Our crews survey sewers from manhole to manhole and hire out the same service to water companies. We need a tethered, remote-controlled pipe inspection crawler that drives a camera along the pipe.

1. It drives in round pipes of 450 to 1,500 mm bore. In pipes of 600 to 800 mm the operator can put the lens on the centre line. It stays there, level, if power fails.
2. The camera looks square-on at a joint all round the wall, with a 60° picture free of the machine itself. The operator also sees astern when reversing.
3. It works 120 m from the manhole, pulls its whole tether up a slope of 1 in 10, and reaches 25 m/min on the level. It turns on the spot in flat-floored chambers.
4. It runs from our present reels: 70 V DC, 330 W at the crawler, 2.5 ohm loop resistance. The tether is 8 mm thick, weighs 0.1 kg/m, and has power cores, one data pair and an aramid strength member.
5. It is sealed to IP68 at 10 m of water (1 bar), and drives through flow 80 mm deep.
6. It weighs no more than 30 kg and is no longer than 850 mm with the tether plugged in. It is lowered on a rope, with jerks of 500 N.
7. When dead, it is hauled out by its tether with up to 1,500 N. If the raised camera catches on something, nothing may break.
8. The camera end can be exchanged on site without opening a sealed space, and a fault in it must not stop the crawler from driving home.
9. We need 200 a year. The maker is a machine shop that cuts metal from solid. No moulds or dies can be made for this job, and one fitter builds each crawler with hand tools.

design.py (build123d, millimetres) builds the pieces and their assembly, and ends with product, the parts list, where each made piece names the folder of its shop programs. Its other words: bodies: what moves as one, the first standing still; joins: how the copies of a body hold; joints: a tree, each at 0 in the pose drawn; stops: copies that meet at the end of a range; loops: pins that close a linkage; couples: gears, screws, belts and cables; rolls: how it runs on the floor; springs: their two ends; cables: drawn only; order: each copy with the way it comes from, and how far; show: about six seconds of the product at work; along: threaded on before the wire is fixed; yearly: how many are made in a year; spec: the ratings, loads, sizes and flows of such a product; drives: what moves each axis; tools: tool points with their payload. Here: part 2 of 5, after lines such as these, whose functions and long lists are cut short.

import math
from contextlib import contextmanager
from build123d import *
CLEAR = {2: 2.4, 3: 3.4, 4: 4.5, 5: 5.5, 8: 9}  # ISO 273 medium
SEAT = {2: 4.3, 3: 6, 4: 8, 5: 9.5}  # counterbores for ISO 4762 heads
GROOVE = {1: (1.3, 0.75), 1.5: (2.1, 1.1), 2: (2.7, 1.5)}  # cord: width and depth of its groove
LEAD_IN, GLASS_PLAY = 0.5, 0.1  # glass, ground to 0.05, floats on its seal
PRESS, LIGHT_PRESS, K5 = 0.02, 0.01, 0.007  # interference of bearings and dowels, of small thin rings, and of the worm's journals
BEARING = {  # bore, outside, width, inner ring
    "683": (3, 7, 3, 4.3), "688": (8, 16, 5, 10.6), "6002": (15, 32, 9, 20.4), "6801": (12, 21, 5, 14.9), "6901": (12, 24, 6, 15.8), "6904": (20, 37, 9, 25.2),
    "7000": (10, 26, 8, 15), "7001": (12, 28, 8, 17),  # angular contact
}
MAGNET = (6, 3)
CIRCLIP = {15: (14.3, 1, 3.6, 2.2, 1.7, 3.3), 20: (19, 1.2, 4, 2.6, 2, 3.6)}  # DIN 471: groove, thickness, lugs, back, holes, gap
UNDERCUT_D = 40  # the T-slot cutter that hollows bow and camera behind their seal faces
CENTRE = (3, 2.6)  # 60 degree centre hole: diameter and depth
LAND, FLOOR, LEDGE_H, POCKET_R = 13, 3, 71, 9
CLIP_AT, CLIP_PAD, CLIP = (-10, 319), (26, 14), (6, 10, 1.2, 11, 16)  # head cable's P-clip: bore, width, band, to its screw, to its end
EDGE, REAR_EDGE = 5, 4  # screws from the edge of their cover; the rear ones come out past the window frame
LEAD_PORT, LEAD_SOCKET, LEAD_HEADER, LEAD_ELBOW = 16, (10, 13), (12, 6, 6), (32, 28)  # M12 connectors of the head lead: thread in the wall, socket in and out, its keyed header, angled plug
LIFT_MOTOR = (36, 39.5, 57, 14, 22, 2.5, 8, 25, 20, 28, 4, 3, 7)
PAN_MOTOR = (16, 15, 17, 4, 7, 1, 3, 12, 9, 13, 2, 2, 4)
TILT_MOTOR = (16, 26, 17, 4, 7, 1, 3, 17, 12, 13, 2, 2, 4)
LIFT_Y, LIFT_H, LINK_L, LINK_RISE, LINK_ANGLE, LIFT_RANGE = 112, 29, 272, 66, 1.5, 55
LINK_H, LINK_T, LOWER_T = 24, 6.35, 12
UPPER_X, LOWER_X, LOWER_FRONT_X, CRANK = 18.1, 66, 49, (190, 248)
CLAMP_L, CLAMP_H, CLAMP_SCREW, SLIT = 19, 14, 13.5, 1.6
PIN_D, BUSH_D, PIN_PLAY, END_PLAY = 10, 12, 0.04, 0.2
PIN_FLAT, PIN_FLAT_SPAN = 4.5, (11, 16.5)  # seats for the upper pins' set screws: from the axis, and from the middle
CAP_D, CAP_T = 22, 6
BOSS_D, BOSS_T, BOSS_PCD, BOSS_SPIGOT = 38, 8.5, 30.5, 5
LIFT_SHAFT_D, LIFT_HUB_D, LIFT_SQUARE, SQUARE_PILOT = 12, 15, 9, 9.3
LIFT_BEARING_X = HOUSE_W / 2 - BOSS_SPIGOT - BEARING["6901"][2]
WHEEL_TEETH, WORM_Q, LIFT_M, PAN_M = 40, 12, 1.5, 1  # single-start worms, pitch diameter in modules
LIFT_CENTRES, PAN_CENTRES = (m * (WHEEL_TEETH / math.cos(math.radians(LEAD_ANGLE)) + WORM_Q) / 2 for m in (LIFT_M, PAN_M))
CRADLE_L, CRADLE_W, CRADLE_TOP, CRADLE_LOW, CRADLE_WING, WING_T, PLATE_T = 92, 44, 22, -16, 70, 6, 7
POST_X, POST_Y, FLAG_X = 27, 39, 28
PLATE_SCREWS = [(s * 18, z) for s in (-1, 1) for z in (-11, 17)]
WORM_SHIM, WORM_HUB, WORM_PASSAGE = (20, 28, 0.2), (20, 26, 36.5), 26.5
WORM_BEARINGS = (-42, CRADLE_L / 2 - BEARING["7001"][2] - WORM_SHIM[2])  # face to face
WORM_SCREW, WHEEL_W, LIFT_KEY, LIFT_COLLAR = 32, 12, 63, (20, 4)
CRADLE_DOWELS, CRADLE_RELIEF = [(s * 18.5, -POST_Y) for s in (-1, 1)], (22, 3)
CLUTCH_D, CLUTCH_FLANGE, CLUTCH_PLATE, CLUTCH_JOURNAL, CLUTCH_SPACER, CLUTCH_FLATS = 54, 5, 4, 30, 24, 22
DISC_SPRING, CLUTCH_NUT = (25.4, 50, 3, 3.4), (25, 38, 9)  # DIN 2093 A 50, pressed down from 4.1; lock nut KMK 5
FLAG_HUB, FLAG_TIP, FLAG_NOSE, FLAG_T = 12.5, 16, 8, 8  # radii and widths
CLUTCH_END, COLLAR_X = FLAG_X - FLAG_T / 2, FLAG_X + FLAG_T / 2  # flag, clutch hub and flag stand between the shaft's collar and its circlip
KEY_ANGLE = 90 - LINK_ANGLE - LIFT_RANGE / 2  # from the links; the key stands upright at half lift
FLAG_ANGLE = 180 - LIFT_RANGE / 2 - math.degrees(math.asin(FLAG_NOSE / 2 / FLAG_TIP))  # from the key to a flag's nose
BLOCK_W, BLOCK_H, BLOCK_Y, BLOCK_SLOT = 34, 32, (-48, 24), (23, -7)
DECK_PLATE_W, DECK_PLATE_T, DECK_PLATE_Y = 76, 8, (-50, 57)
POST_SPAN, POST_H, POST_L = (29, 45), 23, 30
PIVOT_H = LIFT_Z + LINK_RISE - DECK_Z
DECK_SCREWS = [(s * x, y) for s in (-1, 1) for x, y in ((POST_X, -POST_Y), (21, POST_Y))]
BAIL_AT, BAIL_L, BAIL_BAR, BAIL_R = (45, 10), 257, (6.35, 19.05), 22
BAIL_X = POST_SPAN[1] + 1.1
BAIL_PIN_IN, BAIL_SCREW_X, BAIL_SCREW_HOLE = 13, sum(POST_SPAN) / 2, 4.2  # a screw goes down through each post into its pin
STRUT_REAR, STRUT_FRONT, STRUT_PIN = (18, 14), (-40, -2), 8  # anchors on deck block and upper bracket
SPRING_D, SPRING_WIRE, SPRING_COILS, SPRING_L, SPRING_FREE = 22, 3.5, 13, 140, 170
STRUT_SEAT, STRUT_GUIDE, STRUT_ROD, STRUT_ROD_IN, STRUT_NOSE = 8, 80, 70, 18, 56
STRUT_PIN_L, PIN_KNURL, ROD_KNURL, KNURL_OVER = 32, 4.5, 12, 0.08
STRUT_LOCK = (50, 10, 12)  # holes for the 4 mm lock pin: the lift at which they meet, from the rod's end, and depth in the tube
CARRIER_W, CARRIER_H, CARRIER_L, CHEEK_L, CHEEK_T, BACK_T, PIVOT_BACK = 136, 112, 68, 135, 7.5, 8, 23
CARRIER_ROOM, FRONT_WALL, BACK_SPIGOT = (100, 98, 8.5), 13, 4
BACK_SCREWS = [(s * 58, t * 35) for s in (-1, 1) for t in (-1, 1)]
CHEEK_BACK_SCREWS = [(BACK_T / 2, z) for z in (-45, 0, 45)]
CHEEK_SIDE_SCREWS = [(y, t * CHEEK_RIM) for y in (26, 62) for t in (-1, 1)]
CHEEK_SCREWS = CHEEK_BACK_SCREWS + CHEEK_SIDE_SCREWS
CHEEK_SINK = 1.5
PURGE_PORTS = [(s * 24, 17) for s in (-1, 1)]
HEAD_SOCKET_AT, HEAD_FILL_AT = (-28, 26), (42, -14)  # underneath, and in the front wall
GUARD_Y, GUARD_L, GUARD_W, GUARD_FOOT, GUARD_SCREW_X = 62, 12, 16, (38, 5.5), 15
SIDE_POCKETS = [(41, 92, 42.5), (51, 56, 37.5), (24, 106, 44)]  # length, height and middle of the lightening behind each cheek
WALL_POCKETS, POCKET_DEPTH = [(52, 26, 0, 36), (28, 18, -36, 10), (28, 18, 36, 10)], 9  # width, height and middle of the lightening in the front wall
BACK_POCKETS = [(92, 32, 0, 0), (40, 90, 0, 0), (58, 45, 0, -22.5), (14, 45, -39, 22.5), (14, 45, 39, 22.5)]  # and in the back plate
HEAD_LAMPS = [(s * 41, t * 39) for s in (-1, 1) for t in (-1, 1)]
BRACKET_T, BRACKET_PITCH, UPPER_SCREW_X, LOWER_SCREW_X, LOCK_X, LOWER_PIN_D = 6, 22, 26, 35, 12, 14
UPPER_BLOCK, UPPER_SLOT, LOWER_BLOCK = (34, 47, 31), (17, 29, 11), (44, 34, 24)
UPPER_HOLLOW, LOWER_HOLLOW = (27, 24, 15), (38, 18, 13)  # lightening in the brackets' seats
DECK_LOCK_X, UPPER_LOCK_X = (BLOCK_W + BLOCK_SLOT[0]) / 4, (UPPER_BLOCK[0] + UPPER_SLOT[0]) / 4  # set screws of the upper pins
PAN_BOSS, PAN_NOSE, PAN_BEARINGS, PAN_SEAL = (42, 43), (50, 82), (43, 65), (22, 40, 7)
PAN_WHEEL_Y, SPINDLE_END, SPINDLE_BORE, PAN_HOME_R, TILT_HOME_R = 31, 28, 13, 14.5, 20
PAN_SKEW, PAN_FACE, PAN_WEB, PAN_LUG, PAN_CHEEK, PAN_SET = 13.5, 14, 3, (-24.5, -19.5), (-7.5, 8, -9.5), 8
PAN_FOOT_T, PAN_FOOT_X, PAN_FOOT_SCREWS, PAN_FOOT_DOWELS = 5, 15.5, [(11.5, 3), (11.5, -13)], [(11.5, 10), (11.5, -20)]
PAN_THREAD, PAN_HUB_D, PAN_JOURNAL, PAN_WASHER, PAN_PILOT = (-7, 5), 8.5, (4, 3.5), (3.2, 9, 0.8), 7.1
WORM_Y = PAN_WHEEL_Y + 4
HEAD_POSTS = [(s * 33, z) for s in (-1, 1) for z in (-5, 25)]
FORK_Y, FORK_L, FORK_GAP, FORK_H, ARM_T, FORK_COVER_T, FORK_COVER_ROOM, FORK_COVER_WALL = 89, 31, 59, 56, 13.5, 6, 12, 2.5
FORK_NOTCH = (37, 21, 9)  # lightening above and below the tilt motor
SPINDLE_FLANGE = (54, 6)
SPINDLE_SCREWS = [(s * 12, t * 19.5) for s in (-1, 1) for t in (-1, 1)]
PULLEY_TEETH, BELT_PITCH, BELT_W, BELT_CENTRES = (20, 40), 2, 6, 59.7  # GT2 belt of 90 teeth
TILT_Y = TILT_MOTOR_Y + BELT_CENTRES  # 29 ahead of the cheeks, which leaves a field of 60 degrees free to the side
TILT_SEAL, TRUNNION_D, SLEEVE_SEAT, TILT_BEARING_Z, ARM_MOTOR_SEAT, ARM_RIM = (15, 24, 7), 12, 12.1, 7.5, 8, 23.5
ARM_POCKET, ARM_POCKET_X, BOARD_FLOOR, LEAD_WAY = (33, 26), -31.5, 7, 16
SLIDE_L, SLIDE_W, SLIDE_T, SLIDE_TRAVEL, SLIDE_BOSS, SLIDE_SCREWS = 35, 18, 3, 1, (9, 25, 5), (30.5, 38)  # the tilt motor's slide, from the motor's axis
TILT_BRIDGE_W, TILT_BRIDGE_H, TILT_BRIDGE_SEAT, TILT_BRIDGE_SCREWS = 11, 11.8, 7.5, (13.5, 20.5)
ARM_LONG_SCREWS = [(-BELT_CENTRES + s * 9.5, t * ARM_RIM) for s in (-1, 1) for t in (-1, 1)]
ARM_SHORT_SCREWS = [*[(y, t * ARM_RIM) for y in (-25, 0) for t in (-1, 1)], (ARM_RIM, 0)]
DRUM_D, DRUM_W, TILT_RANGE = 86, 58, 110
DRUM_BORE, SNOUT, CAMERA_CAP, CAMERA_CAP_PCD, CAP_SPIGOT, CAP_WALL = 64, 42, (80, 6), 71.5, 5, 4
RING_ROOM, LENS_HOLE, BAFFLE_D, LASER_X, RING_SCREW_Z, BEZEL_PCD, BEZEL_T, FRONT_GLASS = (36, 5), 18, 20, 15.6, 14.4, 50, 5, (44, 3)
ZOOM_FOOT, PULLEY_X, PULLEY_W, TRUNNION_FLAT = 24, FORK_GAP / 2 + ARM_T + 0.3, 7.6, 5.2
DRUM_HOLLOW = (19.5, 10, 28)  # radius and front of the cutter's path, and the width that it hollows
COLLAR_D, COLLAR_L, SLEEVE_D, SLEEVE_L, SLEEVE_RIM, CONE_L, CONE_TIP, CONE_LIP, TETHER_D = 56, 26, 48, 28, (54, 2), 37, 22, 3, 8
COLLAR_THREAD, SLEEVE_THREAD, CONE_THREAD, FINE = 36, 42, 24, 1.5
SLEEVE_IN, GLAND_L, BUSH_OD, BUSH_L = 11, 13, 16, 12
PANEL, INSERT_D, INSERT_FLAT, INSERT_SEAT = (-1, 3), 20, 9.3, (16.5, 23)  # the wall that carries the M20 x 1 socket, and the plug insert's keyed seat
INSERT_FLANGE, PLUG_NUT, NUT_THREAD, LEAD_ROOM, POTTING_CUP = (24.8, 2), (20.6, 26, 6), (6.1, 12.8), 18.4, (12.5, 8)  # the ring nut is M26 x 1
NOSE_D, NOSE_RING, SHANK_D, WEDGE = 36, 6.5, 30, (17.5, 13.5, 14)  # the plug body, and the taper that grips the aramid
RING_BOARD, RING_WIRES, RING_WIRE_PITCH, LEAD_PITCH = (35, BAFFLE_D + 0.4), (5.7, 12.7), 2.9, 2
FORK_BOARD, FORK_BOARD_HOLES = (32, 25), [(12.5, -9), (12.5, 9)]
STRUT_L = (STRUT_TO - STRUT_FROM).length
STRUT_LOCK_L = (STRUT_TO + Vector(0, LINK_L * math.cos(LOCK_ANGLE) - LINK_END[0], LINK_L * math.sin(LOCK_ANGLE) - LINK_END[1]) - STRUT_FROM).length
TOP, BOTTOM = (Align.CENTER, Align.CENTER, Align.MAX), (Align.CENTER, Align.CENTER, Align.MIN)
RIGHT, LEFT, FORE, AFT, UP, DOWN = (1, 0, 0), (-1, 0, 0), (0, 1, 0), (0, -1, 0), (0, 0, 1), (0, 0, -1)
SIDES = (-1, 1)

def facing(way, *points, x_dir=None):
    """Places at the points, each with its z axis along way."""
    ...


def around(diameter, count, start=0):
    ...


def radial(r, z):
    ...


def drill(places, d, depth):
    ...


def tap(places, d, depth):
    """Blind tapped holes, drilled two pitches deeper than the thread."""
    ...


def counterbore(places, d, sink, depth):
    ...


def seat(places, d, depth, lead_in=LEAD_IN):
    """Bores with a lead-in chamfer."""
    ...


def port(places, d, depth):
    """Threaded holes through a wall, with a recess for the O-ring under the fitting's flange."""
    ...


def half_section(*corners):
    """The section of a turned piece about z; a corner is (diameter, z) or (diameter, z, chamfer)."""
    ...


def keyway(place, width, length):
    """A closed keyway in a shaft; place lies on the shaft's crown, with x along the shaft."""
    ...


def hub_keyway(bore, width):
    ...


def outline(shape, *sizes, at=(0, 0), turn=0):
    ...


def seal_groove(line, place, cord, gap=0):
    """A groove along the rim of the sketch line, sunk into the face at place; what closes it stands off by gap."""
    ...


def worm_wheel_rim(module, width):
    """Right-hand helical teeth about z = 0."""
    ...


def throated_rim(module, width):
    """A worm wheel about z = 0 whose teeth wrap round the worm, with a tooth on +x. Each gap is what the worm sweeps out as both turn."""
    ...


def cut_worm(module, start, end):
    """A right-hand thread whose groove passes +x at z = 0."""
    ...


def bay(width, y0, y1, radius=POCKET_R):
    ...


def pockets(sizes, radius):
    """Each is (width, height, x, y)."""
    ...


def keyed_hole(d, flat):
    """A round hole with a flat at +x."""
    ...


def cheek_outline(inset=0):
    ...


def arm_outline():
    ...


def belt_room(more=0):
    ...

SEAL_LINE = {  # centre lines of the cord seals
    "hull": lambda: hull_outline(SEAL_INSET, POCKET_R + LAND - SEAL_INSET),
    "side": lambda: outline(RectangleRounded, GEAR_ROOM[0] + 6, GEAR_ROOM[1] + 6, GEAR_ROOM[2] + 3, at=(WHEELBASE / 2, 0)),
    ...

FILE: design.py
# ---------------------------------------------------------------- lift drive


def make_lift_shaft():
    end, shoulder, square = LOWER_X + LOWER_T, LIFT_BEARING_X - END_PLAY / 2, LIFT_SQUARE - PIN_PLAY
    ring = -COLLAR_X - CIRCLIP[LIFT_HUB_D][1] - 0.1
    with BuildPart() as shaft:
        half = [(LIFT_HUB_D, shoulder, 0.3), (LIFT_SHAFT_D, shoulder), (LIFT_SHAFT_D, end, 1), (CENTRE[0], end), (0, end - CENTRE[1])]
        groove = [(LIFT_HUB_D, ring), (CIRCLIP[LIFT_HUB_D][0], ring), (CIRCLIP[LIFT_HUB_D][0], -COLLAR_X), (LIFT_HUB_D, -COLLAR_X)]
        collar = [(LIFT_HUB_D, COLLAR_X), (LIFT_COLLAR[0], COLLAR_X), (LIFT_COLLAR[0], COLLAR_X + LIFT_COLLAR[1], LEAD_IN), (LIFT_HUB_D, COLLAR_X + LIFT_COLLAR[1])]
        revolve(half_section(*[(d, -z, *edge) for d, z, *edge in reversed(half)], *groove, *collar, *half))
        keyway(radial(LIFT_HUB_D / 2, 0), 5, LIFT_KEY)
        with BuildSketch(Plane.XY.offset(LOWER_X), Plane.XY.offset(-end)):
            Circle(LIFT_SHAFT_D)
            Rectangle(square, square, rotation=-KEY_ANGLE, mode=Mode.SUBTRACT)
        extrude(amount=LOWER_T, mode=Mode.SUBTRACT)
    return shaft.part


def make_lift_wheel():
    """Throated, so that it bears on the worm along a line; a tooth points at the worm when the lift is folded."""
    with BuildPart() as wheel:
        add(Rot(Z=-90 - LINK_ANGLE - KEY_ANGLE) * throated_rim(LIFT_M, WHEEL_W))
        seat(facing(UP, (0, 0, WHEEL_W / 2)), CLUTCH_JOURNAL, WHEEL_W)
    return wheel.part


def make_clutch_hub():
    """Its flange centres the wheel on the worm; two flats drive the plate."""
    thread, journal, face = CLUTCH_NUT[0], CLUTCH_JOURNAL - PIN_PLAY, WHEEL_W / 2
    step, back = END_PLAY - face, face + CLUTCH_FLANGE
    with BuildPart() as hub:
        revolve(half_section(
            (LIFT_HUB_D, -CLUTCH_END), (thread, -CLUTCH_END, 1), (thread, step), (journal, step, LEAD_IN), (journal, face), (CLUTCH_D, face, 0.3), (CLUTCH_D, back, LEAD_IN),
            (CLUTCH_SPACER, back), (CLUTCH_SPACER, CLUTCH_END, LEAD_IN), (LIFT_HUB_D, CLUTCH_END, LEAD_IN)))
        with Locations(*[(0, s * (CLUTCH_FLATS - 0.1 + thread) / 2, step) for s in SIDES]):
            Box(thread, thread, CLUTCH_END, align=TOP, mode=Mode.SUBTRACT)
        hub_keyway(LIFT_HUB_D, 5)
    return hub.part


def make_clutch_plate(thick=CLUTCH_PLATE):
    with BuildPart() as plate:
        Cylinder(CLUTCH_D / 2, thick)
        with BuildSketch():
            Circle(CLUTCH_NUT[0] / 2 + 0.15)
            Rectangle(CLUTCH_D, CLUTCH_FLATS, mode=Mode.INTERSECT)
        extrude(amount=thick, both=True, mode=Mode.SUBTRACT)
    return plate.part


def make_lift_worm():
    tip, neck, end, (hub, hub_start, hub_end) = LIFT_M * (WORM_Q + 2), 14, CRADLE_L / 2 - WORM_SHIM[2], WORM_HUB
    (rear, front), small, large, shoulder = WORM_BEARINGS, BEARING["7000"][0] + K5, BEARING["7001"][0] + K5, WORM_BEARINGS[0] + BEARING["7000"][2]
    with BuildPart() as worm:
        revolve(half_section(
            (0, rear), (small, rear, LEAD_IN), (small, shoulder), (neck, shoulder), (neck, -12), (tip, -12), (tip, 12), (neck, 12), (neck, hub_start), (hub, hub_start), (hub, hub_end, LEAD_IN),
            (16, hub_end), (16, front), (large, front), (large, end, LEAD_IN), (LIFT_MOTOR[6], end, 0.3), (LIFT_MOTOR[6], hub_start + 1), (0, hub_start + 1)))
        cut_worm(LIFT_M, -12, 12)
        drill(facing(RIGHT, (hub / 2, 0, WORM_SCREW)), 4, hub / 2)
    return worm.part


def make_worm_cradle():
    """y along the worm, z up from its axis."""
    end = CRADLE_L / 2
    with BuildPart() as cradle:
        with Locations((0, 0, CRADLE_TOP)):
            Box(CRADLE_W, CRADLE_L, CRADLE_TOP - CRADLE_LOW, align=TOP)
            Box(CRADLE_WING, CRADLE_L, WING_T, align=TOP)
        with BuildSketch():
            bay(30, -34, 36, 7)
        extrude(amount=CRADLE_TOP, both=True, mode=Mode.SUBTRACT)
        front = facing(FORE, (0, end, 0))
        seat(front, BEARING["7001"][1], end - WORM_BEARINGS[1] + END_PLAY / 2)
        drill(front, WORM_PASSAGE, end)
        drill(front, BEARING["7000"][1], end - WORM_BEARINGS[0])
        drill(front, 20, CRADLE_L)
        tap(facing(FORE, *[(x, end, z) for x, z in PLATE_SCREWS]), 3, 7)
        drill(facing(UP, *[(s * POST_X, t * POST_Y, CRADLE_TOP) for s in SIDES for t in SIDES]), CLEAR[5], WING_T)
        drill(facing(UP, *[(s * FLAG_X, 0, CRADLE_TOP) for s in SIDES]), 5, WING_T)
        drill(facing(UP, *[(x, y, CRADLE_TOP) for x, y in CRADLE_DOWELS]), 4, 6.5)
        relief = outline(RectangleRounded, CLUTCH_END, CRADLE_RELIEF[0], 3.5, at=(-CLUTCH_END / 2, 0))  # for the clutch's nut
        extrude(Pos(Z=CRADLE_TOP) * relief, amount=-CRADLE_RELIEF[1], mode=Mode.SUBTRACT)
    return cradle.part


def make_lift_motor_plate():
    with BuildPart() as plate:
        extrude(outline(RectangleRounded, CRADLE_W, CRADLE_TOP - CRADLE_LOW, 2, at=(0, (CRADLE_TOP + CRADLE_LOW) / 2)), amount=PLATE_T)
        seat(facing(DOWN, (0, 0, 0)), LIFT_MOTOR[4] + 0.1, LIFT_MOTOR[5] + 0.2, 0.3)
        drill(facing(DOWN, (0, 0, 0)), WORM_SHIM[0], PLATE_T)
        counterbore(facing(UP, *[(x, y, PLATE_T) for x, y in around(LIFT_MOTOR[9], 4, 45)]), 3, 3.2, PLATE_T)
        drill(facing(UP, *[(x, y, PLATE_T) for x, y in PLATE_SCREWS]), CLEAR[3], PLATE_T)
    return plate.part


def egg(radius, nose, reach):
    """A circle and a smaller one at reach along x, joined by their tangents."""
    slant = math.acos((radius - nose) / reach)
    c, s = math.cos(slant), math.sin(slant)
    with BuildSketch() as shape:
        Circle(radius)
        with Locations((reach, 0)):
            Circle(nose)
        Polygon((radius * c, -radius * s), (reach + nose * c, -nose * s), (reach + nose * c, nose * s), (radius * c, radius * s), align=None)
    return shape.sketch


def make_limit_flag():
    """The edge of its nose trips the switch; the lift shaft's key sets it."""
    with BuildPart() as flag:
        with BuildSketch(Rot(Z=FLAG_ANGLE)) as cam:
            Rectangle(2 * FLAG_TIP, FLAG_NOSE, align=(Align.MIN, Align.CENTER))
            Circle(FLAG_TIP, mode=Mode.INTERSECT)
            Circle(FLAG_HUB)
            fillet(cam.vertices().filter_by_position(Axis.X, 1, FLAG_HUB - 0.1), 3.5)
        extrude(amount=FLAG_T / 2, both=True)
        seat(facing(UP, (0, 0, FLAG_T / 2)), LIFT_HUB_D, FLAG_T)
        hub_keyway(LIFT_HUB_D, 5)
    return flag.part


# ---------------------------------------------------------------- lift


def make_lift_boss():
    spigot, root = BEARING["6901"][1] - 0.06, BEARING["6901"][1] - 2 * GROOVE[1.5][1]
    with BuildPart() as boss:
        revolve(half_section(
            (17, -BOSS_SPIGOT), (spigot, -BOSS_SPIGOT, 0.3), (spigot, -3.6), (root, -3.6), (root, -1.5), (spigot, -1.5), (spigot, 0), (BOSS_D, 0), (BOSS_D, BOSS_T, 0.4),
            (22, BOSS_T, LEAD_IN), (22, BOSS_T - 7.3), (17, BOSS_T - 7.3)))
        counterbore(facing(UP, *[(x, y, BOSS_T) for x, y in around(BOSS_PCD, 4, 45)]), 3, 3.5, BOSS_T)
    return boss.part


def lower_link(side):
    """x along the link, y up, z to the right from its inner face at the shaft."""
    crank = LOWER_FRONT_X - LOWER_X
    with BuildPart() as link:
        with BuildSketch(Plane.XZ) as plan:
            inner = [(-CLAMP_L, 0), (CRANK[0], 0), (CRANK[1], crank), (LINK_L + LINK_H, crank)]
            Polygon(*inner, *[(x, z + LOWER_T) for x, z in reversed(inner)], align=None)
            fillet(plan.vertices().filter_by_position(Axis.X, *CRANK), 20)
        extrude(amount=LINK_H, both=True)
        with BuildSketch() as flank:
            with Locations((LINK_L / 2, 0)):
                SlotCenterToCenter(LINK_L, LINK_H)
            Rectangle(CLAMP_L, CLAMP_H, align=(Align.MAX, Align.CENTER))
            fillet(flank.vertices().filter_by_position(Axis.X, 1 - CLAMP_L, -1), 4)
            fillet(flank.vertices().group_by(Axis.X)[0], 2)
        extrude(amount=LINK_H, both=True, mode=Mode.INTERSECT)
        extrude(outline(SlotOverall, CRANK[0] - 30, LINK_H - 7, at=(CRANK[0] / 2 + 5, 0)), amount=LOWER_T - 3, mode=Mode.SUBTRACT)  # lightening
        seat(facing(DOWN, (0, 0, 0)), SQUARE_PILOT, LOWER_T)
        Box(LIFT_SQUARE, LIFT_SQUARE, LOWER_T, align=BOTTOM, mode=Mode.SUBTRACT)
        seat(facing(DOWN, (LINK_L, 0, crank)), BUSH_D, LOWER_T)
        Box(CLAMP_L, SLIT, 4 * LOWER_T, align=(Align.MAX, Align.CENTER, Align.CENTER), mode=Mode.SUBTRACT)
        pinch = facing(FORE, (-CLAMP_SCREW, LINK_H / 2, LOWER_T / 2))
        drill(pinch, SEAT[4], (LINK_H - CLAMP_H) / 2)
        drill(pinch, CLEAR[4], LINK_H / 2)
        drill(pinch, 4, LINK_H)
        if side < 0:
            mirror(about=Plane.XY, mode=Mode.REPLACE)
    return link.part


def make_left_lower_link():
    return lower_link(-1)


def make_right_lower_link():
    return lower_link(1)


def make_upper_link():
    with BuildPart() as link:
        extrude(outline(SlotCenterToCenter, LINK_L, LINK_H, at=(LINK_L / 2, 0)), amount=LINK_T)
        drill(facing(UP, (0, 0, LINK_T), (LINK_L, 0, LINK_T)), BUSH_D, LINK_T)
    return link.part


def make_bail():
    """y forward and z up from the pivot; the square corner of each end stops it upright on the deck."""
    thick, high = BAIL_BAR
    with BuildPart() as bail:
        with BuildSketch() as plan:
            for inset, mode in ((0, Mode.ADD), (thick, Mode.SUBTRACT)):
                with Locations((0, inset - BAIL_L)):
                    RectangleRounded(2 * (BAIL_X + thick - inset), 2 * BAIL_L, BAIL_R + thick / 2 - inset, align=(Align.CENTER, Align.MIN), mode=mode)
            with Locations((0, high / 2)):
                Rectangle(4 * BAIL_X, BAIL_L, align=(Align.CENTER, Align.MIN), mode=Mode.SUBTRACT)
        extrude(amount=high / 2, both=True)
        with BuildSketch(Plane.YZ):
            Rectangle(high, high, align=(Align.MIN, Align.MAX))
            Circle(high / 2, mode=Mode.SUBTRACT)
        extrude(amount=2 * BAIL_X, both=True, mode=Mode.SUBTRACT)
        drill(facing(RIGHT, (2 * BAIL_X, 0, 0)), BUSH_D, 4 * BAIL_X)
    return bail.part


def make_deck_block():
    with BuildPart() as block:
        with BuildSketch() as plate:
            with Locations((0, DECK_PLATE_Y[1])):
                Rectangle(DECK_PLATE_W, DECK_PLATE_Y[1] - DECK_PLATE_Y[0], align=(Align.CENTER, Align.MAX))
                Rectangle(2 * POST_SPAN[1], POST_L, align=(Align.CENTER, Align.MAX))
            fillet(plate.vertices().filter_by(lambda v: abs(v.X) < POST_SPAN[1] - 1), 4.5)
        extrude(amount=DECK_PLATE_T)
        with BuildSketch(Plane.YZ) as tower:
            with Locations((BLOCK_Y[0], 0)):
                Rectangle(BLOCK_Y[1] - BLOCK_Y[0], BLOCK_H, align=Align.MIN)
            chamfer(tower.vertices().group_by(Axis.Y)[-1].sort_by(Axis.X)[-1], 9)
            chamfer(tower.vertices().group_by(Axis.Y)[-1].sort_by(Axis.X)[0], 1.5)
        extrude(amount=BLOCK_W / 2, both=True)
        with BuildSketch(Plane.YZ.offset(POST_SPAN[0]), Plane.YZ.offset(-POST_SPAN[1])) as post:
            with Locations((DECK_PLATE_Y[1], 0)):
                Rectangle(POST_L, POST_H, align=(Align.MAX, Align.MIN))
            chamfer(post.vertices().group_by(Axis.Y)[-1], 1.5)
        extrude(amount=POST_SPAN[1] - POST_SPAN[0])
        with BuildSketch():
            bay(BLOCK_SLOT[0], BLOCK_SLOT[1], 2 * DECK_PLATE_Y[1], 6.5)
        extrude(amount=BLOCK_H, mode=Mode.SUBTRACT)
        with BuildSketch():  # lightening
            bay(BLOCK_W - 8, BLOCK_Y[0] + 4, BLOCK_SLOT[1] - 4, 6.5)
        extrude(amount=BLOCK_H - 5, mode=Mode.SUBTRACT)
        counterbore(facing(UP, *[(x, y, DECK_PLATE_T) for x, y in DECK_SCREWS]), 5, 4, DECK_PLATE_T)
        seat(facing(RIGHT, (BLOCK_W / 2, 0, PIVOT_H)), PIN_D, BLOCK_W)
        seat(facing(RIGHT, (BLOCK_W / 2, *STRUT_REAR)), STRUT_PIN, BLOCK_W)
        for s in SIDES:
            seat(facing((s, 0, 0), (s * POST_SPAN[1], *BAIL_AT)), PIN_D, BAIL_PIN_IN)
            drill(facing(UP, (s * BAIL_SCREW_X, BAIL_AT[0], POST_H)), 4, POST_H - BAIL_AT[1])
            drill(facing(UP, (s * DECK_LOCK_X, 0, BLOCK_H)), 3, BLOCK_H - PIVOT_H)
    return block.part


UPPER_PIN_END, LOWER_PIN_END, BAIL_PIN_END = UPPER_X + LINK_T + END_PLAY, LOWER_FRONT_X + LOWER_T + END_PLAY, BAIL_X + BAIL_BAR[0] + END_PLAY
CAP_THREAD, LOWER_PIN_SHOULDER = (6, 8), LOWER_FRONT_X - 1.1


def make_upper_pin():
    d, end = PIN_D - PIN_PLAY, UPPER_PIN_END
    with BuildPart() as pin:
        revolve(half_section((0, -end), (d, -end, LEAD_IN), (d, end, LEAD_IN), (0, end)))
        tap(facing(UP, (0, 0, end)) + facing(DOWN, (0, 0, -end)), CAP_THREAD[0], CAP_THREAD[1] + 2)
        with Locations(*[(PIN_FLAT, 0, s * sum(PIN_FLAT_SPAN) / 2) for s in SIDES]):
            Box(d, d, PIN_FLAT_SPAN[1] - PIN_FLAT_SPAN[0], align=(Align.MIN, Align.CENTER, Align.CENTER), mode=Mode.SUBTRACT)
    return pin.part


def make_lower_pin():
    d, middle, end, shoulder = PIN_D - PIN_PLAY, LOWER_PIN_D - PIN_PLAY, LOWER_PIN_END, LOWER_PIN_SHOULDER
    with BuildPart() as pin:
        revolve(half_section((0, -end), (d, -end, LEAD_IN), (d, -shoulder), (middle, -shoulder, LEAD_IN), (middle, shoulder, LEAD_IN), (d, shoulder), (d, end, LEAD_IN), (0, end)))
        tap(facing(UP, (0, 0, end)) + facing(DOWN, (0, 0, -end)), CAP_THREAD[0], CAP_THREAD[1] + 2)
    return pin.part


def make_bail_pin():
    d, length = PIN_D - PIN_PLAY, BAIL_PIN_END - POST_SPAN[1] + BAIL_PIN_IN
    with BuildPart() as pin:
        revolve(half_section((0, -length), (d, -length, LEAD_IN), (d, 0, LEAD_IN), (0, 0)))
        tap(facing(UP, (0, 0, 0)), CAP_THREAD[0], CAP_THREAD[1] + 2)
        drill([radial(d / 2, BAIL_SCREW_X - BAIL_PIN_END)], BAIL_SCREW_HOLE, d)
    return pin.part

def make_pivot_cap():
    d, length = CAP_THREAD
    with BuildPart() as cap:
        revolve(half_section((0, -length), (d, -length, 0.7), (d, -2), (d - 1.4, -2), (d - 1.4, 0), (CAP_D, 0, 0.3), (CAP_D, CAP_T, 0.8), (0, CAP_T)))
        with BuildSketch(Plane.XY.offset(CAP_T)):  # key socket
            RegularPolygon(2, 6, major_radius=False)
        extrude(amount=-3, mode=Mode.SUBTRACT)
        drill(facing(UP, (0, 0, CAP_T)), 4, 3.5)
    return cap.part


def make_strut_seat():
    guide = SPRING_D - 2 * SPRING_WIRE - 1
    with BuildPart() as holder:
        revolve(half_section((0, -7), (SPRING_D, -7, 1), (SPRING_D, STRUT_SEAT), (guide, STRUT_SEAT), (guide, STRUT_GUIDE, 1), (STRUT_PIN, STRUT_GUIDE, LEAD_IN), (STRUT_PIN, STRUT_GUIDE - STRUT_ROD_IN), (0, STRUT_GUIDE - STRUT_ROD_IN)))
        drill(facing(RIGHT, (SPRING_D, 0, 0)), STRUT_PIN + 0.1, 2 * SPRING_D)
    return holder.part


def make_strut_tube():
    """z rearward from the eye."""
    guide, collar = SPRING_D - 2 * SPRING_WIRE - 1, STRUT_L - STRUT_SEAT - SPRING_L
    end = collar + STRUT_NOSE
    with BuildPart() as tube:
        revolve(half_section((0, CENTRE[1] - 7), (CENTRE[0], -7), (16, -7, 1), (16, collar - 6), (SPRING_D, collar - 6, 2), (SPRING_D, collar), (guide, collar), (guide, end, 1), (STRUT_PIN + 0.1, end, LEAD_IN), (STRUT_PIN + 0.1, end - 44), (0, end - 44)))
        drill(facing(RIGHT, (SPRING_D, 0, 0)), STRUT_PIN + 0.1, 2 * SPRING_D)
        drill(facing(RIGHT, (SPRING_D, 0, end - 41)), 2, 2 * SPRING_D)  # vent
        lock = STRUT_LOCK_L - (STRUT_GUIDE - STRUT_ROD_IN + STRUT_ROD - STRUT_LOCK[1])
        drill(facing(FORE, (0, guide / 2, lock)), CLEAR[4], STRUT_LOCK[2])  # for the lock pin; blind, as a coil lies behind it
    return tube.part


def knurled_pin(length, knurl):
    """The straight knurl that holds it in its hole begins at z = 0"""
    shank, crest = STRUT_PIN - PIN_PLAY, STRUT_PIN + KNURL_OVER
    with BuildPart() as pin:
        revolve(half_section((0, 0), (crest, 0, LEAD_IN), (crest, knurl), (shank, knurl + LEAD_IN), (shank, length, LEAD_IN), (CENTRE[0], length), (0, length - CENTRE[1])))
    return pin.part


def make_strut_pin():
    return knurled_pin(STRUT_PIN_L, PIN_KNURL)


def make_strut_rod():
    with BuildPart() as rod:
        add(knurled_pin(STRUT_ROD, ROD_KNURL))
        drill(facing(AFT, (0, -STRUT_PIN, STRUT_ROD - STRUT_LOCK[1])), CLEAR[4], 2 * STRUT_PIN)  # for the lock pin
    return rod.part


def make_assist_spring():
    with BuildPart() as spring:
        Cylinder(SPRING_D / 2, SPRING_L, align=BOTTOM)
        Cylinder(SPRING_D / 2 - SPRING_WIRE, SPRING_L, align=BOTTOM, mode=Mode.SUBTRACT)
    return spring.part


def bracket_screws(x):
    return [(s * x, t * BRACKET_PITCH / 2) for s in SIDES for t in SIDES]


def make_upper_bracket():
    """From the carrier's back face, level with the pivot."""
    wide, long, high = UPPER_BLOCK
    top = BRACKET_PITCH / 2 + 6
    with BuildPart() as bracket:
        extrude(Plane.XZ * outline(RectangleRounded, 2 * UPPER_SCREW_X + 12, 2 * top, 5), amount=BRACKET_T)
        with Locations((0, 0, top)):
            Box(wide, long, high, align=(Align.CENTER, Align.MAX, Align.MAX))
        chamfer(bracket.edges().group_by(Axis.Y)[0], 1)
        with BuildSketch(Plane.XY.offset(UPPER_SLOT[2])):
            bay(UPPER_SLOT[0], -2 * long, UPPER_SLOT[1] - long, 6.5)
        extrude(amount=-high, mode=Mode.SUBTRACT)
        drill(facing(AFT, *[(x, -BRACKET_T, z) for x, z in bracket_screws(UPPER_SCREW_X)]), CLEAR[5], BRACKET_T)
        seat(facing(RIGHT, (wide / 2, -PIVOT_BACK, 0)), PIN_D, wide)
        seat(facing(RIGHT, (wide / 2, *STRUT_FRONT)), STRUT_PIN, wide)
        drill(facing(UP, *[(s * UPPER_LOCK_X, -PIVOT_BACK, top) for s in SIDES]), 3, top)
        extrude(Plane.XZ * pockets([(*UPPER_HOLLOW[:2], 0, top - high / 2)], 4.5), amount=UPPER_HOLLOW[2], mode=Mode.SUBTRACT)
    return bracket.part


def make_lower_bracket():
    wide, long, high = LOWER_BLOCK
    with BuildPart() as bracket:
        extrude(Plane.XZ * outline(RectangleRounded, 2 * LOWER_SCREW_X + 16, BRACKET_PITCH + 14, 2), amount=BRACKET_T)
        Box(wide, long, high, align=(Align.CENTER, Align.MAX, Align.CENTER))
        chamfer(bracket.edges().group_by(Axis.Y)[0], 3)
        drill(facing(AFT, *[(x, -BRACKET_T, z) for x, z in bracket_screws(LOWER_SCREW_X)]), CLEAR[5], BRACKET_T)
        seat(facing(RIGHT, (wide / 2, -PIVOT_BACK, 0)), LOWER_PIN_D, wide)
        drill(facing(UP, *[(s * LOCK_X, -PIVOT_BACK, high / 2) for s in SIDES]), 4, high / 2)
        extrude(Plane.XZ * pockets([(*LOWER_HOLLOW[:2], 0, 0)], 4.5), amount=LOWER_HOLLOW[2], mode=Mode.SUBTRACT)
    return bracket.part


# ---------------------------------------------------------------- head

WALL_Y = CARRIER_L - FRONT_WALL
PAN_MOTOR_PLACE = Rot(Y=90 + PAN_SKEW) * Pos(PAN_CENTRES, WORM_Y, 0)  # z along the worm, x away from the wheel
PAN_FOOT_HOLES, PAN_DOWEL_HOLES = ([tuple((PAN_MOTOR_PLACE * Pos(x, WALL_Y - WORM_Y, z)).position) for x, z in points] for points in (PAN_FOOT_SCREWS, PAN_FOOT_DOWELS))


def make_carrier():
    half, top = CARRIER_W / 2, CARRIER_H / 2
    with BuildPart() as carrier:
        with Locations((0, BACK_T, 0)):
            Box(CARRIER_W, CARRIER_L - BACK_T, CARRIER_H, align=(Align.CENTER, Align.MIN, Align.CENTER))
        extrude(Plane.XZ * outline(RectangleRounded, *CARRIER_ROOM), amount=-WALL_Y, mode=Mode.SUBTRACT)
        extrude(Plane.XZ.offset(-WALL_Y) * pockets(WALL_POCKETS, 8.5), amount=-POCKET_DEPTH, mode=Mode.SUBTRACT)
        extrude(Plane.XZ.offset(-PAN_BOSS[1]) * outline(Circle, PAN_BOSS[0] / 2), amount=PAN_BOSS[1] - WALL_Y)
        seal_groove(SEAL_LINE["carrier"](), Plane.XZ.offset(-BACK_T).location, 1.5)
        extrude(Plane.XZ.offset(-PAN_NOSE[1]) * outline(Circle, PAN_NOSE[0] / 2), amount=PAN_NOSE[1] - CARRIER_L)
        front = facing(FORE, (0, PAN_NOSE[1], 0))
        seat(front, PAN_SEAL[1], PAN_SEAL[2] + LEAD_IN)
        drill(front, BEARING["6904"][1] - PRESS, PAN_NOSE[1] - PAN_BEARINGS[1])
        drill(front, 32, PAN_NOSE[1])
        seat(facing(AFT, (0, PAN_BEARINGS[0], 0)), BEARING["6904"][1] - PRESS, BEARING["6904"][2])
        port(facing(FORE, *[(x, CARRIER_L, z) for x, z in HEAD_LAMPS]), 16, FRONT_WALL)
        tap(facing(AFT, *[(x, BACK_T, z) for x, z in BACK_SCREWS]), 4, 9.5)
        tap(facing(AFT, *[(x, WALL_Y, z) for x, z in HEAD_POSTS], *PAN_FOOT_HOLES), 3, 7)
        drill(facing(AFT, *PAN_DOWEL_HOLES), 3 - PRESS, 5.5)
        drill(facing(UP, *[(x, y, top) for x, y in PURGE_PORTS]), 4, top - CARRIER_ROOM[1] / 2)
        port(facing(DOWN, (*HEAD_SOCKET_AT, -top)), LEAD_PORT, top - CARRIER_ROOM[1] / 2)
        tap(facing(DOWN, *[(HEAD_SOCKET_AT[0] + s * GUARD_SCREW_X, GUARD_Y, -top) for s in SIDES]), 3, 5.5)
        port(facing(FORE, (HEAD_FILL_AT[0], CARRIER_L, HEAD_FILL_AT[1])), 10, FRONT_WALL)
        for s in SIDES:
            out = (s, 0, 0)
            extrude(Plane.YZ.offset(s * half) * pockets([(*size, 0) for size in SIDE_POCKETS], 8.5), amount=-s * 15, mode=Mode.SUBTRACT)
            tap(facing(out, *[(s * half, y, z) for y, z in CHEEK_SIDE_SCREWS]), 3, 7)
    return carrier.part


def make_back_plate():
    with BuildPart() as plate:
        Box(CARRIER_W, BACK_T, CARRIER_H, align=(Align.CENTER, Align.MIN, Align.CENTER))
        chamfer(plate.edges().group_by(Axis.Y)[0].filter_by(Axis.X), 2)
        inner = Plane.XZ.offset(-BACK_T - BACK_SPIGOT)
        extrude(inner * outline(RectangleRounded, *(size - 0.3 for size in CARRIER_ROOM)), amount=BACK_SPIGOT)
        extrude(inner * pockets(BACK_POCKETS, 6.5), amount=POCKET_DEPTH, mode=Mode.SUBTRACT)
        counterbore(facing(AFT, *[(x, 0, z) for x, z in BACK_SCREWS]), 4, 4.2, BACK_T)
        for x, level in ((UPPER_SCREW_X, LINK_RISE / 2), (LOWER_SCREW_X, -LINK_RISE / 2)):
            tap(facing(AFT, *[(u, 0, level + v) for u, v in bracket_screws(x)]), 5, 7.4)
        for s in SIDES:
            tap(facing((s, 0, 0), *[(s * CARRIER_W / 2, y, z) for y, z in CHEEK_BACK_SCREWS]), 3, 7)
    return plate.part


def make_lead_guard():
    """z down from the carrier. It stands ahead of the head lead's plug, and takes a pull on the lead off it"""
    lead, foot = LEAD_ELBOW[0], GUARD_FOOT[1]
    with BuildPart() as guard:
        with BuildSketch(Plane.XZ) as front:
            Rectangle(*GUARD_FOOT, align=(Align.CENTER, Align.MIN))
            Rectangle(GUARD_W, lead, align=(Align.CENTER, Align.MIN))
            fillet(front.vertices().group_by(Axis.Y)[1].filter_by(lambda v: abs(v.X) < GUARD_SCREW_X), 3.5)
            with Locations((0, lead)):
                Circle(GUARD_W / 2)
            with Locations((GUARD_W / 2, lead)):
                SlotCenterToCenter(GUARD_W, CLIP[0] + 0.5, mode=Mode.SUBTRACT)
        extrude(amount=GUARD_L / 2, both=True)
        drill(facing(UP, *[(s * GUARD_SCREW_X, 0, foot) for s in SIDES]), CLEAR[3], foot)
    return guard.part


def make_cheek():
    with BuildPart() as cheek:
        extrude(cheek_outline(), amount=CHEEK_T)
        chamfer(cheek.edges().group_by(Axis.Z)[-1], 1.5)
        inner = cheek_outline(2 * EDGE - 1)
        with BuildSketch() as hollow:  # lightening on both sides of a rib
            add(inner)
            with Locations((CARRIER_L - 1, 0)):
                Rectangle(8, CARRIER_H, mode=Mode.SUBTRACT)
            fillet(hollow.vertices().filter_by_position(Axis.X, 0, CARRIER_L + EDGE), 8.5)
        extrude(amount=CHEEK_T - 2.5, mode=Mode.SUBTRACT)
        counterbore(facing(UP, *[(y, z, CHEEK_T) for y, z in CHEEK_SCREWS]), 3, CHEEK_SINK, CHEEK_T)
    return cheek.part


def make_pan_spindle():
    """z is the distance from the carrier's back face"""
    flange, shoulder = FORK_Y - SPINDLE_FLANGE[1], PAN_BEARINGS[1] + BEARING["6904"][2]
    with BuildPart() as spindle:
        revolve(half_section(
            (SPINDLE_BORE, SPINDLE_END), (20, SPINDLE_END, LEAD_IN), (20, PAN_WHEEL_Y - 1.3), (19, PAN_WHEEL_Y - 1.3), (19, PAN_WHEEL_Y), (20, PAN_WHEEL_Y), (20, shoulder), (PAN_SEAL[0], shoulder, LEAD_IN), (PAN_SEAL[0], flange),
            (SPINDLE_FLANGE[0], flange, LEAD_IN), (SPINDLE_FLANGE[0], FORK_Y), (17.95, FORK_Y), (17.95, FORK_Y + 3, LEAD_IN), (SPINDLE_BORE, FORK_Y + 3, LEAD_IN)))
        keyway(facing(RIGHT, (10, 0, PAN_WHEEL_Y + 6))[0], 4, 10)
        counterbore(facing(DOWN, *[(z, x, flange) for x, z in SPINDLE_SCREWS]), 3, 3.2, SPINDLE_FLANGE[1])
    return spindle.part


def make_pan_wheel():
    back = PAN_BEARINGS[0] - WORM_Y
    with BuildPart() as wheel:
        add(worm_wheel_rim(PAN_M, 2 * (WORM_Y - PAN_WHEEL_Y)))
        Cylinder(14, back - 1, align=BOTTOM)
        Cylinder(11.75, back, align=BOTTOM)
        seat(facing(UP, (0, 0, back)), 20, 20)
        hub_keyway(20, 4)
        drill(facing(DOWN, (0, -PAN_HOME_R, PAN_WHEEL_Y - WORM_Y)), MAGNET[0] + 0.1, MAGNET[1])
    return wheel.part


def pan_worm_blank():
    """The thread dies away in a chamfer at each end"""
    tip, root, (start, end) = PAN_M * (WORM_Q + 2), PAN_M * (WORM_Q - 3), PAN_THREAD
    hub, journal, tail = PAN_FACE - PAN_WEB - PAN_WASHER[2], PAN_JOURNAL[0] - PIN_PLAY, start - PAN_JOURNAL[1]
    with BuildPart() as blank:
        revolve(half_section((0, tail), (journal, tail, 0.3), (journal, start), (root, start), (tip, start + 2), (tip, end - 2), (root, end), (PAN_HUB_D, end), (PAN_HUB_D, hub, 0.3), (3, hub), (3, 1), (0, 1)))
    return blank.part


def make_pan_worm():
    with BuildPart() as worm:
        add(pan_worm_blank())
        cut_worm(PAN_M, *PAN_THREAD)
        drill(facing(RIGHT, (PAN_HUB_D / 2, 0, PAN_SET)), 2.5, PAN_HUB_D / 2)
    return worm.part


def make_pan_bracket():
    """The motor's pilot and the steady's seat are reamed in line, and two dowels set the centre distance"""
    wall, (inner, outer, top) = WALL_Y - WORM_Y, PAN_CHEEK
    with BuildPart() as bracket:
        with Locations((inner, wall, PAN_FACE)):
            Box(PAN_FOOT_X - inner, PAN_FOOT_T, PAN_FACE - PAN_LUG[0], align=(Align.MIN, Align.MAX, Align.MAX))
        for start, end in (PAN_LUG, (PAN_FACE - PAN_WEB, PAN_FACE)):
            with Locations((inner, top, start)):
                Box(outer - inner, wall - top, end - start, align=Align.MIN)
        drill(facing(FORE, (-PAN_CENTRES, wall, 0)), PAN_BOSS[0] + 0.8, PAN_FOOT_T)
        drill(facing(UP, (0, 0, PAN_FACE)), PAN_PILOT, PAN_FACE - PAN_LUG[0])
        drill(facing(UP, *[(x, y, PAN_FACE) for x, y in motor_holes(PAN_MOTOR)]), CLEAR[2], PAN_WEB)
        drill(facing(DOWN, *[(x, y, PAN_LUG[0]) for x, y in motor_holes(PAN_MOTOR)]), 3, PAN_LUG[1] - PAN_LUG[0])  # for the driver
        drill(facing(FORE, *[(x, wall, z) for x, z in PAN_FOOT_SCREWS]), CLEAR[3], PAN_FOOT_T)
        drill(facing(FORE, *[(x, wall, z) for x, z in PAN_FOOT_DOWELS]), 3, PAN_FOOT_T)
    return bracket.part


def make_pan_steady():
    """Pressed into the bracket's lug, it bears the worm's free end and its thrust"""
    (seat_z, lug), face, tight, (journal, deep) = PAN_LUG, PAN_THREAD[0] - END_PLAY / 2, PAN_PILOT + 0.03, PAN_JOURNAL
    with BuildPart() as steady:
        revolve(half_section(
            (0, seat_z - 1.5), (9, seat_z - 1.5), (9, seat_z), (tight, seat_z), (tight, lug), (PAN_PILOT - 0.3, lug + LEAD_IN), (PAN_PILOT - 0.3, face),
            (journal, face, 0.3), (journal, face - deep - 0.5), (0, face - deep - 0.5)))
    return steady.part


def make_fork_base():
    """y forward from its rear face"""
    half, middle = FORK_GAP / 2, FORK_L / 2
    with BuildPart() as base:
        Box(FORK_GAP, FORK_L, FORK_H, align=(Align.CENTER, Align.MIN, Align.CENTER))
        extrude(Plane.YZ * outline(SlotOverall, 32, 20, at=(middle, 0), turn=90), amount=half, both=True, mode=Mode.SUBTRACT)
        wide, long, deep = FORK_NOTCH
        extrude(Plane.XZ.offset(-FORK_L) * pockets([(wide, 2 * deep, 0, s * FORK_H / 2) for s in SIDES], 4.5), amount=long, mode=Mode.SUBTRACT)
        drill(facing(AFT, (0, 0, 0)), 18, middle)
        drill(facing(AFT, (0, 0, 0)), 24, GROOVE[1.5][1])
        tap(facing(AFT, *[(x, 0, z) for x, z in SPINDLE_SCREWS]), 3, 6.2)
        for s in SIDES:
            seal_groove(SEAL_LINE["fork"](), facing((s, 0, 0), (s * half, middle, 0), x_dir=FORE)[0], 1.5)
            tap(facing((s, 0, 0), *[(s * half, TILT_Y - FORK_Y + y, z) for y, z in ARM_LONG_SCREWS]), 3, 7)
            drill(facing((s, 0, 0), *[(s * half, middle, t * ARM_RIM) for t in SIDES]), 3 - PRESS, 6.5)
    return base.part


def fork_arm():
    """x forward from the tilt axis, z outward"""
    with BuildPart() as arm:
        extrude(arm_outline(), amount=ARM_T)
        seal_groove(SEAL_LINE["arm"](), Pos(Z=ARM_T), 1.5)
        pivot = facing(DOWN, (0, 0, 0))
        seat(pivot, TILT_SEAL[1], TILT_SEAL[2] + 0.3)
        drill(pivot, BEARING["6801"][1] - LIGHT_PRESS, TILT_BEARING_Z + BEARING["6801"][2])
        drill(pivot, 17, ARM_T)
        drill(facing(DOWN, *[(-BELT_CENTRES, t * ARM_RIM, 0) for t in SIDES]), 3, 6.5)
        drill(facing(UP, *[(x, y, ARM_T) for x, y in ARM_LONG_SCREWS]), CLEAR[3], ARM_T)
        tap(facing(UP, *[(x, y, ARM_T) for x, y in ARM_SHORT_SCREWS]), 3, 7.5)
    return arm.part


def make_fork_arm():
    """The right arm, with the way in which the tilt motor's slide is set."""
    with BuildPart() as arm:
        add(fork_arm())
        way = outline(SlotCenterToCenter, SLIDE_L + 2 * SLIDE_TRAVEL, SLIDE_W + 0.2, at=(SLIDE_L / 2 - BELT_CENTRES, 0))
        extrude(Pos(Z=ARM_MOTOR_SEAT) * way, amount=ARM_T, mode=Mode.SUBTRACT)
        extrude(outline(SlotCenterToCenter, 2 * SLIDE_TRAVEL, TILT_MOTOR[0] + 1, at=(-BELT_CENTRES, 0)), amount=ARM_T, mode=Mode.SUBTRACT)
        tap(facing(UP, *[(x - BELT_CENTRES, 0, ARM_MOTOR_SEAT) for x in SLIDE_SCREWS]), 3, 5.5)
    return arm.part


def make_tilt_slide():
    """It carries the tilt motor at its origin, and is drawn back in its slots until the belt is taut"""
    start, end, high = SLIDE_BOSS
    with BuildPart() as slide:
        extrude(outline(SlotCenterToCenter, SLIDE_L, SLIDE_W, at=(SLIDE_L / 2, 0)), amount=SLIDE_T)
        with Locations((start, 0, 0)):
            Box(end - start, SLIDE_W, high, align=(Align.MIN, Align.CENTER, Align.MIN))
        for x in SLIDE_SCREWS:
            extrude(outline(SlotCenterToCenter, 2 * SLIDE_TRAVEL, CLEAR[3], at=(x, 0)), amount=SLIDE_T, mode=Mode.SUBTRACT)
        drill(facing(UP, (0, 0, SLIDE_T)), TILT_MOTOR[4] + 0.1, SLIDE_T)
        drill(facing(UP, *[(x, y, SLIDE_T) for x, y in motor_holes(TILT_MOTOR)]), CLEAR[2], SLIDE_T)
        drill(facing(UP, *[(x, 0, high) for x in TILT_BRIDGE_SCREWS]), 3, high)
    return slide.part


def make_tilt_bridge():
    """It stands on the slide between the belt's two runs, and carries the tip of the motor's shaft"""
    (start, end, _), (_, outside, width, _) = SLIDE_BOSS, BEARING["683"]
    with BuildPart() as bridge:
        with BuildSketch(Plane.XY.offset(TILT_BRIDGE_H)):
            Circle(TILT_BRIDGE_W / 2)
            Rectangle(start, TILT_BRIDGE_W, align=(Align.MIN, Align.CENTER))
        extrude(amount=-width)
        with Locations((start, 0, 0)):
            Box(end - start, TILT_BRIDGE_W, TILT_BRIDGE_H, align=(Align.MIN, Align.CENTER, Align.MIN))
        seat(facing(UP, (0, 0, TILT_BRIDGE_H)), outside - LIGHT_PRESS, width, 0.3)
        counterbore(facing(UP, *[(x, 0, TILT_BRIDGE_H) for x in TILT_BRIDGE_SCREWS]), 3, TILT_BRIDGE_H - TILT_BRIDGE_SEAT, TILT_BRIDGE_H)
    return bridge.part


def make_cable_arm():
    """The left arm, in which the leads of slip ring, tilt motor and camera meet on the fork board."""
    with BuildPart() as arm:
        add(fork_arm())
        extrude(Pos(Z=BOARD_FLOOR) * outline(RectangleRounded, *ARM_POCKET, 3.5, at=(ARM_POCKET_X, 0)), amount=ARM_T, mode=Mode.SUBTRACT)
        seat(facing(UP, (1 - BELT_CENTRES, 0, ARM_T)), LEAD_WAY, ARM_T, 1)
        tap(facing(UP, *[(ARM_POCKET_X + x, y, BOARD_FLOOR) for x, y in FORK_BOARD_HOLES]), 2, 4.2)
    return arm.part


def make_fork_cover():
    with BuildPart() as cover:
        extrude(arm_outline(), amount=FORK_COVER_T)
        extrude(belt_room(FORK_COVER_WALL), amount=FORK_COVER_ROOM + FORK_COVER_WALL)
        extrude(belt_room(), amount=FORK_COVER_ROOM, mode=Mode.SUBTRACT)
        screws = facing(UP, *[(x, y, FORK_COVER_T) for x, y in ARM_LONG_SCREWS + ARM_SHORT_SCREWS])
        seat(screws, CLEAR[3], FORK_COVER_T, (6.72 - CLEAR[3]) / 2)
    return cover.part


def make_camera_shell():
    """x forward, y up, z along the tilt axis."""
    radius, half, lip = DRUM_D / 2, DRUM_W / 2, BEZEL_PCD / 2 + 4
    touch = math.atan2(lip, SNOUT) + math.acos(radius / math.hypot(SNOUT, lip))
    with BuildPart() as shell:
        with BuildSketch():
            with BuildLine():
                x, y = radius * math.cos(touch), radius * math.sin(touch)
                ThreePointArc((x, y), (-radius, 0), (x, -y))
                Polyline((x, -y), (SNOUT, -lip), (SNOUT, lip), (x, y))
            make_face()
        extrude(amount=half, both=True)
        for s in SIDES:
            drill(facing((0, 0, s), (0, 0, s * half)), CAMERA_CAP[0] + 0.2, CAMERA_CAP[1])
            seat(facing((0, 0, s), (0, 0, s * (half - CAMERA_CAP[1]))), DRUM_BORE, half)
            tap(facing((0, 0, s), *[(x, y, s * (half - CAMERA_CAP[1])) for x, y in around(CAMERA_CAP_PCD, 4, 45)]), 3, 6.2)
        with BuildSketch():  # lightening between the caps
            add(keyed_hole(2 * DRUM_HOLLOW[0], DRUM_HOLLOW[1]))
            offset(amount=UNDERCUT_D / 2)
        extrude(amount=DRUM_HOLLOW[2] / 2, both=True, mode=Mode.SUBTRACT)
        face, floor = facing(RIGHT, (SNOUT, 0, 0)), SNOUT - RING_ROOM[1]
        with BuildSketch(face[0]):  # a collar stays between lamps and lens, up to the glass
            Circle(RING_ROOM[0] / 2)
            Circle(BAFFLE_D / 2, mode=Mode.SUBTRACT)
        extrude(amount=-RING_ROOM[1], mode=Mode.SUBTRACT)
        drill(face, LENS_HOLE, SNOUT)
        seal_groove(SEAL_LINE["lens"](), face[0], 2, GLASS_PLAY)
        tap(facing(RIGHT, *[(SNOUT, y, z) for y, z in around(BEZEL_PCD, 4, 45)]), 2, 4.2)
        tap(facing(RIGHT, *[(floor, s * RING_SCREW_Z, 0) for s in SIDES]), 2, 4.2)
        drill(facing(RIGHT, *[(floor, 0, s * LASER_X) for s in SIDES]), 4.1, floor)
        drill(facing(RIGHT, (floor, RING_WIRES[1], RING_WIRES[0])), 5, floor)
    return shell.part


CAP_INNER, TRUNNION_SHOULDER = -CAMERA_CAP[1] - CAP_SPIGOT, (FORK_GAP - DRUM_W) / 2 + TILT_BEARING_Z - END_PLAY / 2


def camera_cap(end, room, bore):
    """z outward from the side of the camera"""
    spigot, root, seat_z, inner = DRUM_BORE - 0.05, DRUM_BORE - 2 * GROOVE[1.5][1], -CAMERA_CAP[1], CAP_INNER
    with BuildPart() as cap:
        revolve(half_section(
            (room, inner), (spigot, inner, LEAD_IN), (spigot, inner + 1.4), (root, inner + 1.4), (root, inner + 3.5), (spigot, inner + 3.5), (spigot, seat_z), (CAMERA_CAP[0], seat_z), (CAMERA_CAP[0], 0),
            (SLEEVE_SEAT, 0), (SLEEVE_SEAT, TRUNNION_SHOULDER - 0.4), (TRUNNION_D, TRUNNION_SHOULDER - 0.2), (TRUNNION_D, end, LEAD_IN), (bore, end), (bore, -CAP_WALL), (room, -CAP_WALL)))
        counterbore(facing(UP, *[(x, y, 0) for x, y in around(CAMERA_CAP_PCD, 4, 45)]), 3, 3.2, CAMERA_CAP[1])
    return cap.part


def make_cable_cap():
    with BuildPart() as cap:
        add(camera_cap(TRUNNION_SHOULDER + BEARING["6801"][2] + LEAD_IN, DRUM_BORE - 8, 8))
        drill(facing(DOWN, (0, -TILT_HOME_R, -CAP_WALL)), MAGNET[0] + 0.1, MAGNET[1] - 0.5)
    return cap.part


def make_seal_sleeve():
    """The hard track of a tilt seal, pressed onto a trunnion with sealant"""
    bore = SLEEVE_SEAT - PRESS
    with BuildPart() as sleeve:
        revolve(half_section((bore, 0, 0.3), (TILT_SEAL[0], 0), (TILT_SEAL[0], TRUNNION_SHOULDER, LEAD_IN), (bore, TRUNNION_SHOULDER)))
    return sleeve.part


def make_drive_cap():
    with BuildPart() as cap:
        add(camera_cap(PULLEY_X + PULLEY_W - DRUM_W / 2, 38, 6))
        with Locations((TRUNNION_FLAT, 0, PULLEY_X - DRUM_W / 2)):
            Box(4, TRUNNION_D, 2 * PULLEY_W, align=(Align.MIN, Align.CENTER, Align.MIN), mode=Mode.SUBTRACT)
        tap(facing(DOWN, *[(s * ZOOM_FOOT, 0, CAP_INNER) for s in SIDES]), 3, 6)
    return cap.part


def make_camera_bezel():
    rim, floor = BEZEL_PCD + 7, FRONT_GLASS[1] + GLASS_PLAY
    with BuildPart() as bezel:
        revolve(half_section((FRONT_GLASS[0] + 0.4, 0), (rim, 0), (rim, BEZEL_T, 0.8), (RING_ROOM[0] + 1, BEZEL_T, 1), (RING_ROOM[0] + 1, floor), (FRONT_GLASS[0] + 0.4, floor)))
        counterbore(facing(UP, *[(x, y, BEZEL_T) for x, y in around(BEZEL_PCD, 4, 45)]), 2, 2.2, BEZEL_T)
    return bezel.part


# ---------------------------------------------------------------- tether plug

SHANK_END = COLLAR_L + SLEEVE_L
WEDGE_Z = SHANK_END - 0.5 - WEDGE[2]


def make_socket_collar():
    thread, mouth, hole, recess = COLLAR_THREAD, COLLAR_L - GROOVE[2][1], INSERT_D + 0.2, INSERT_D + 2 * GROOVE[1.5][0]
    floor = PANEL[0] + GROOVE[1.5][1]  # under the socket's O-ring
    with BuildPart() as collar:
        revolve(half_section(
            (28, -LAND, LEAD_IN), (thread, -LAND, 1), (thread, -3), (thread - 2.4, -3), (thread - 2.4, 0), (COLLAR_D, 0), (COLLAR_D, COLLAR_L, 0.8), (SLEEVE_THREAD + 4.5, COLLAR_L), (SLEEVE_THREAD + 4.5, mouth),
            (SLEEVE_THREAD, mouth), (SLEEVE_THREAD, 13), (SLEEVE_THREAD + 0.5, 13), (SLEEVE_THREAD + 0.5, 10), (NOSE_D, 10, 1), (NOSE_D, PANEL[1]), (0, PANEL[1]), (0, floor), (recess, floor), (recess, PANEL[0]), (28, PANEL[0])))
        extrude(keyed_hole(hole, INSERT_FLAT + 0.1), amount=PANEL[1], mode=Mode.SUBTRACT)  # the flat keeps the socket from turning
    return collar.part


def make_plug_body():
    """It carries insert, seal, anchor and gland, and stands still on the socket's key while the sleeve turns on it"""
    nose, tip, shoulder, end = NOSE_D - 0.06, PANEL[1] + END_PLAY / 2, COLLAR_L - SLEEVE_IN, SHANK_END + GLAND_L
    root, near, far = NOSE_D - 2 * GROOVE[1.5][1], NOSE_RING - GROOVE[1.5][0] / 2, NOSE_RING + GROOVE[1.5][0] / 2
    flange, nut, (mouth, last) = INSERT_FLANGE[0] + 0.2, PLUG_NUT[1], NUT_THREAD
    with BuildPart() as body:
        revolve(half_section(
            (27.5, tip), (nose, tip, LEAD_IN), (nose, near), (root, near), (root, far), (nose, far), (nose, shoulder), (SHANK_D, shoulder), (SHANK_D, SHANK_END, LEAD_IN),
            (CONE_THREAD - 2.4, SHANK_END), (CONE_THREAD - 2.4, SHANK_END + 3), (CONE_THREAD, SHANK_END + 3), (CONE_THREAD, end, 1), (BUSH_OD + 0.2, end, 0.3), (BUSH_OD + 0.2, SHANK_END),
            (WEDGE[1], SHANK_END), (WEDGE[1], WEDGE_Z + WEDGE[2]), (WEDGE[0], WEDGE_Z), (LEAD_ROOM, WEDGE_Z), (LEAD_ROOM, INSERT_SEAT[0]), (flange, INSERT_SEAT[0]), (flange, last + 2),
            (nut + 0.5, last + 2), (nut + 0.5, last), (nut, last), (nut, mouth), (27.5, mouth)))
        extrude(Pos(Z=INSERT_SEAT[0]) * keyed_hole(INSERT_D + 0.2, INSERT_FLAT + 0.1), amount=INSERT_SEAT[1] - INSERT_SEAT[0], mode=Mode.SUBTRACT)
    return body.part


def make_strain_ferrule():
    """The tether's aramid is spread and potted in its cup; a pull draws it tighter into the plug body's taper"""
    (wide, narrow, length), (cup, deep) = WEDGE, POTTING_CUP
    with BuildPart() as ferrule:
        revolve(half_section((cup, 0), (wide + PRESS, 0), (narrow + PRESS, length), (TETHER_D + 0.2, length), (TETHER_D + 0.2, deep), (cup, deep)))
    return ferrule.part

def make_plug_sleeve():
    """The coupling nut, captive between the plug body's shoulder and the cone."""
    thread, (rim, rim_t), end = SLEEVE_THREAD, SLEEVE_RIM, SLEEVE_L - END_PLAY
    with BuildPart() as sleeve:
        revolve(half_section(
            (SHANK_D + 0.2, -SLEEVE_IN, LEAD_IN), (thread, -SLEEVE_IN, 1), (thread, -3), (thread - 2.4, -3), (thread - 2.4, 0), (rim, 0), (rim, rim_t, 0.5), (SLEEVE_D, rim_t), (SLEEVE_D, end, 0.3), (SHANK_D + 0.2, end)))
    return sleeve.part


CONE_FLOOR = GLAND_L + 0.8


def make_plug_cone():
    with BuildPart() as cone:
        revolve(half_section(
            (CONE_THREAD, 0), (SLEEVE_D, 0), (SLEEVE_D, 1), (CONE_TIP, CONE_L - CONE_LIP), (CONE_TIP, CONE_L), (TETHER_D + 2, CONE_L, 1), (TETHER_D + 2, CONE_FLOOR), (CONE_THREAD + 0.5, CONE_FLOOR), (CONE_THREAD + 0.5, CONE_FLOOR - 3), (CONE_THREAD, CONE_FLOOR - 3)))
    return cone.part
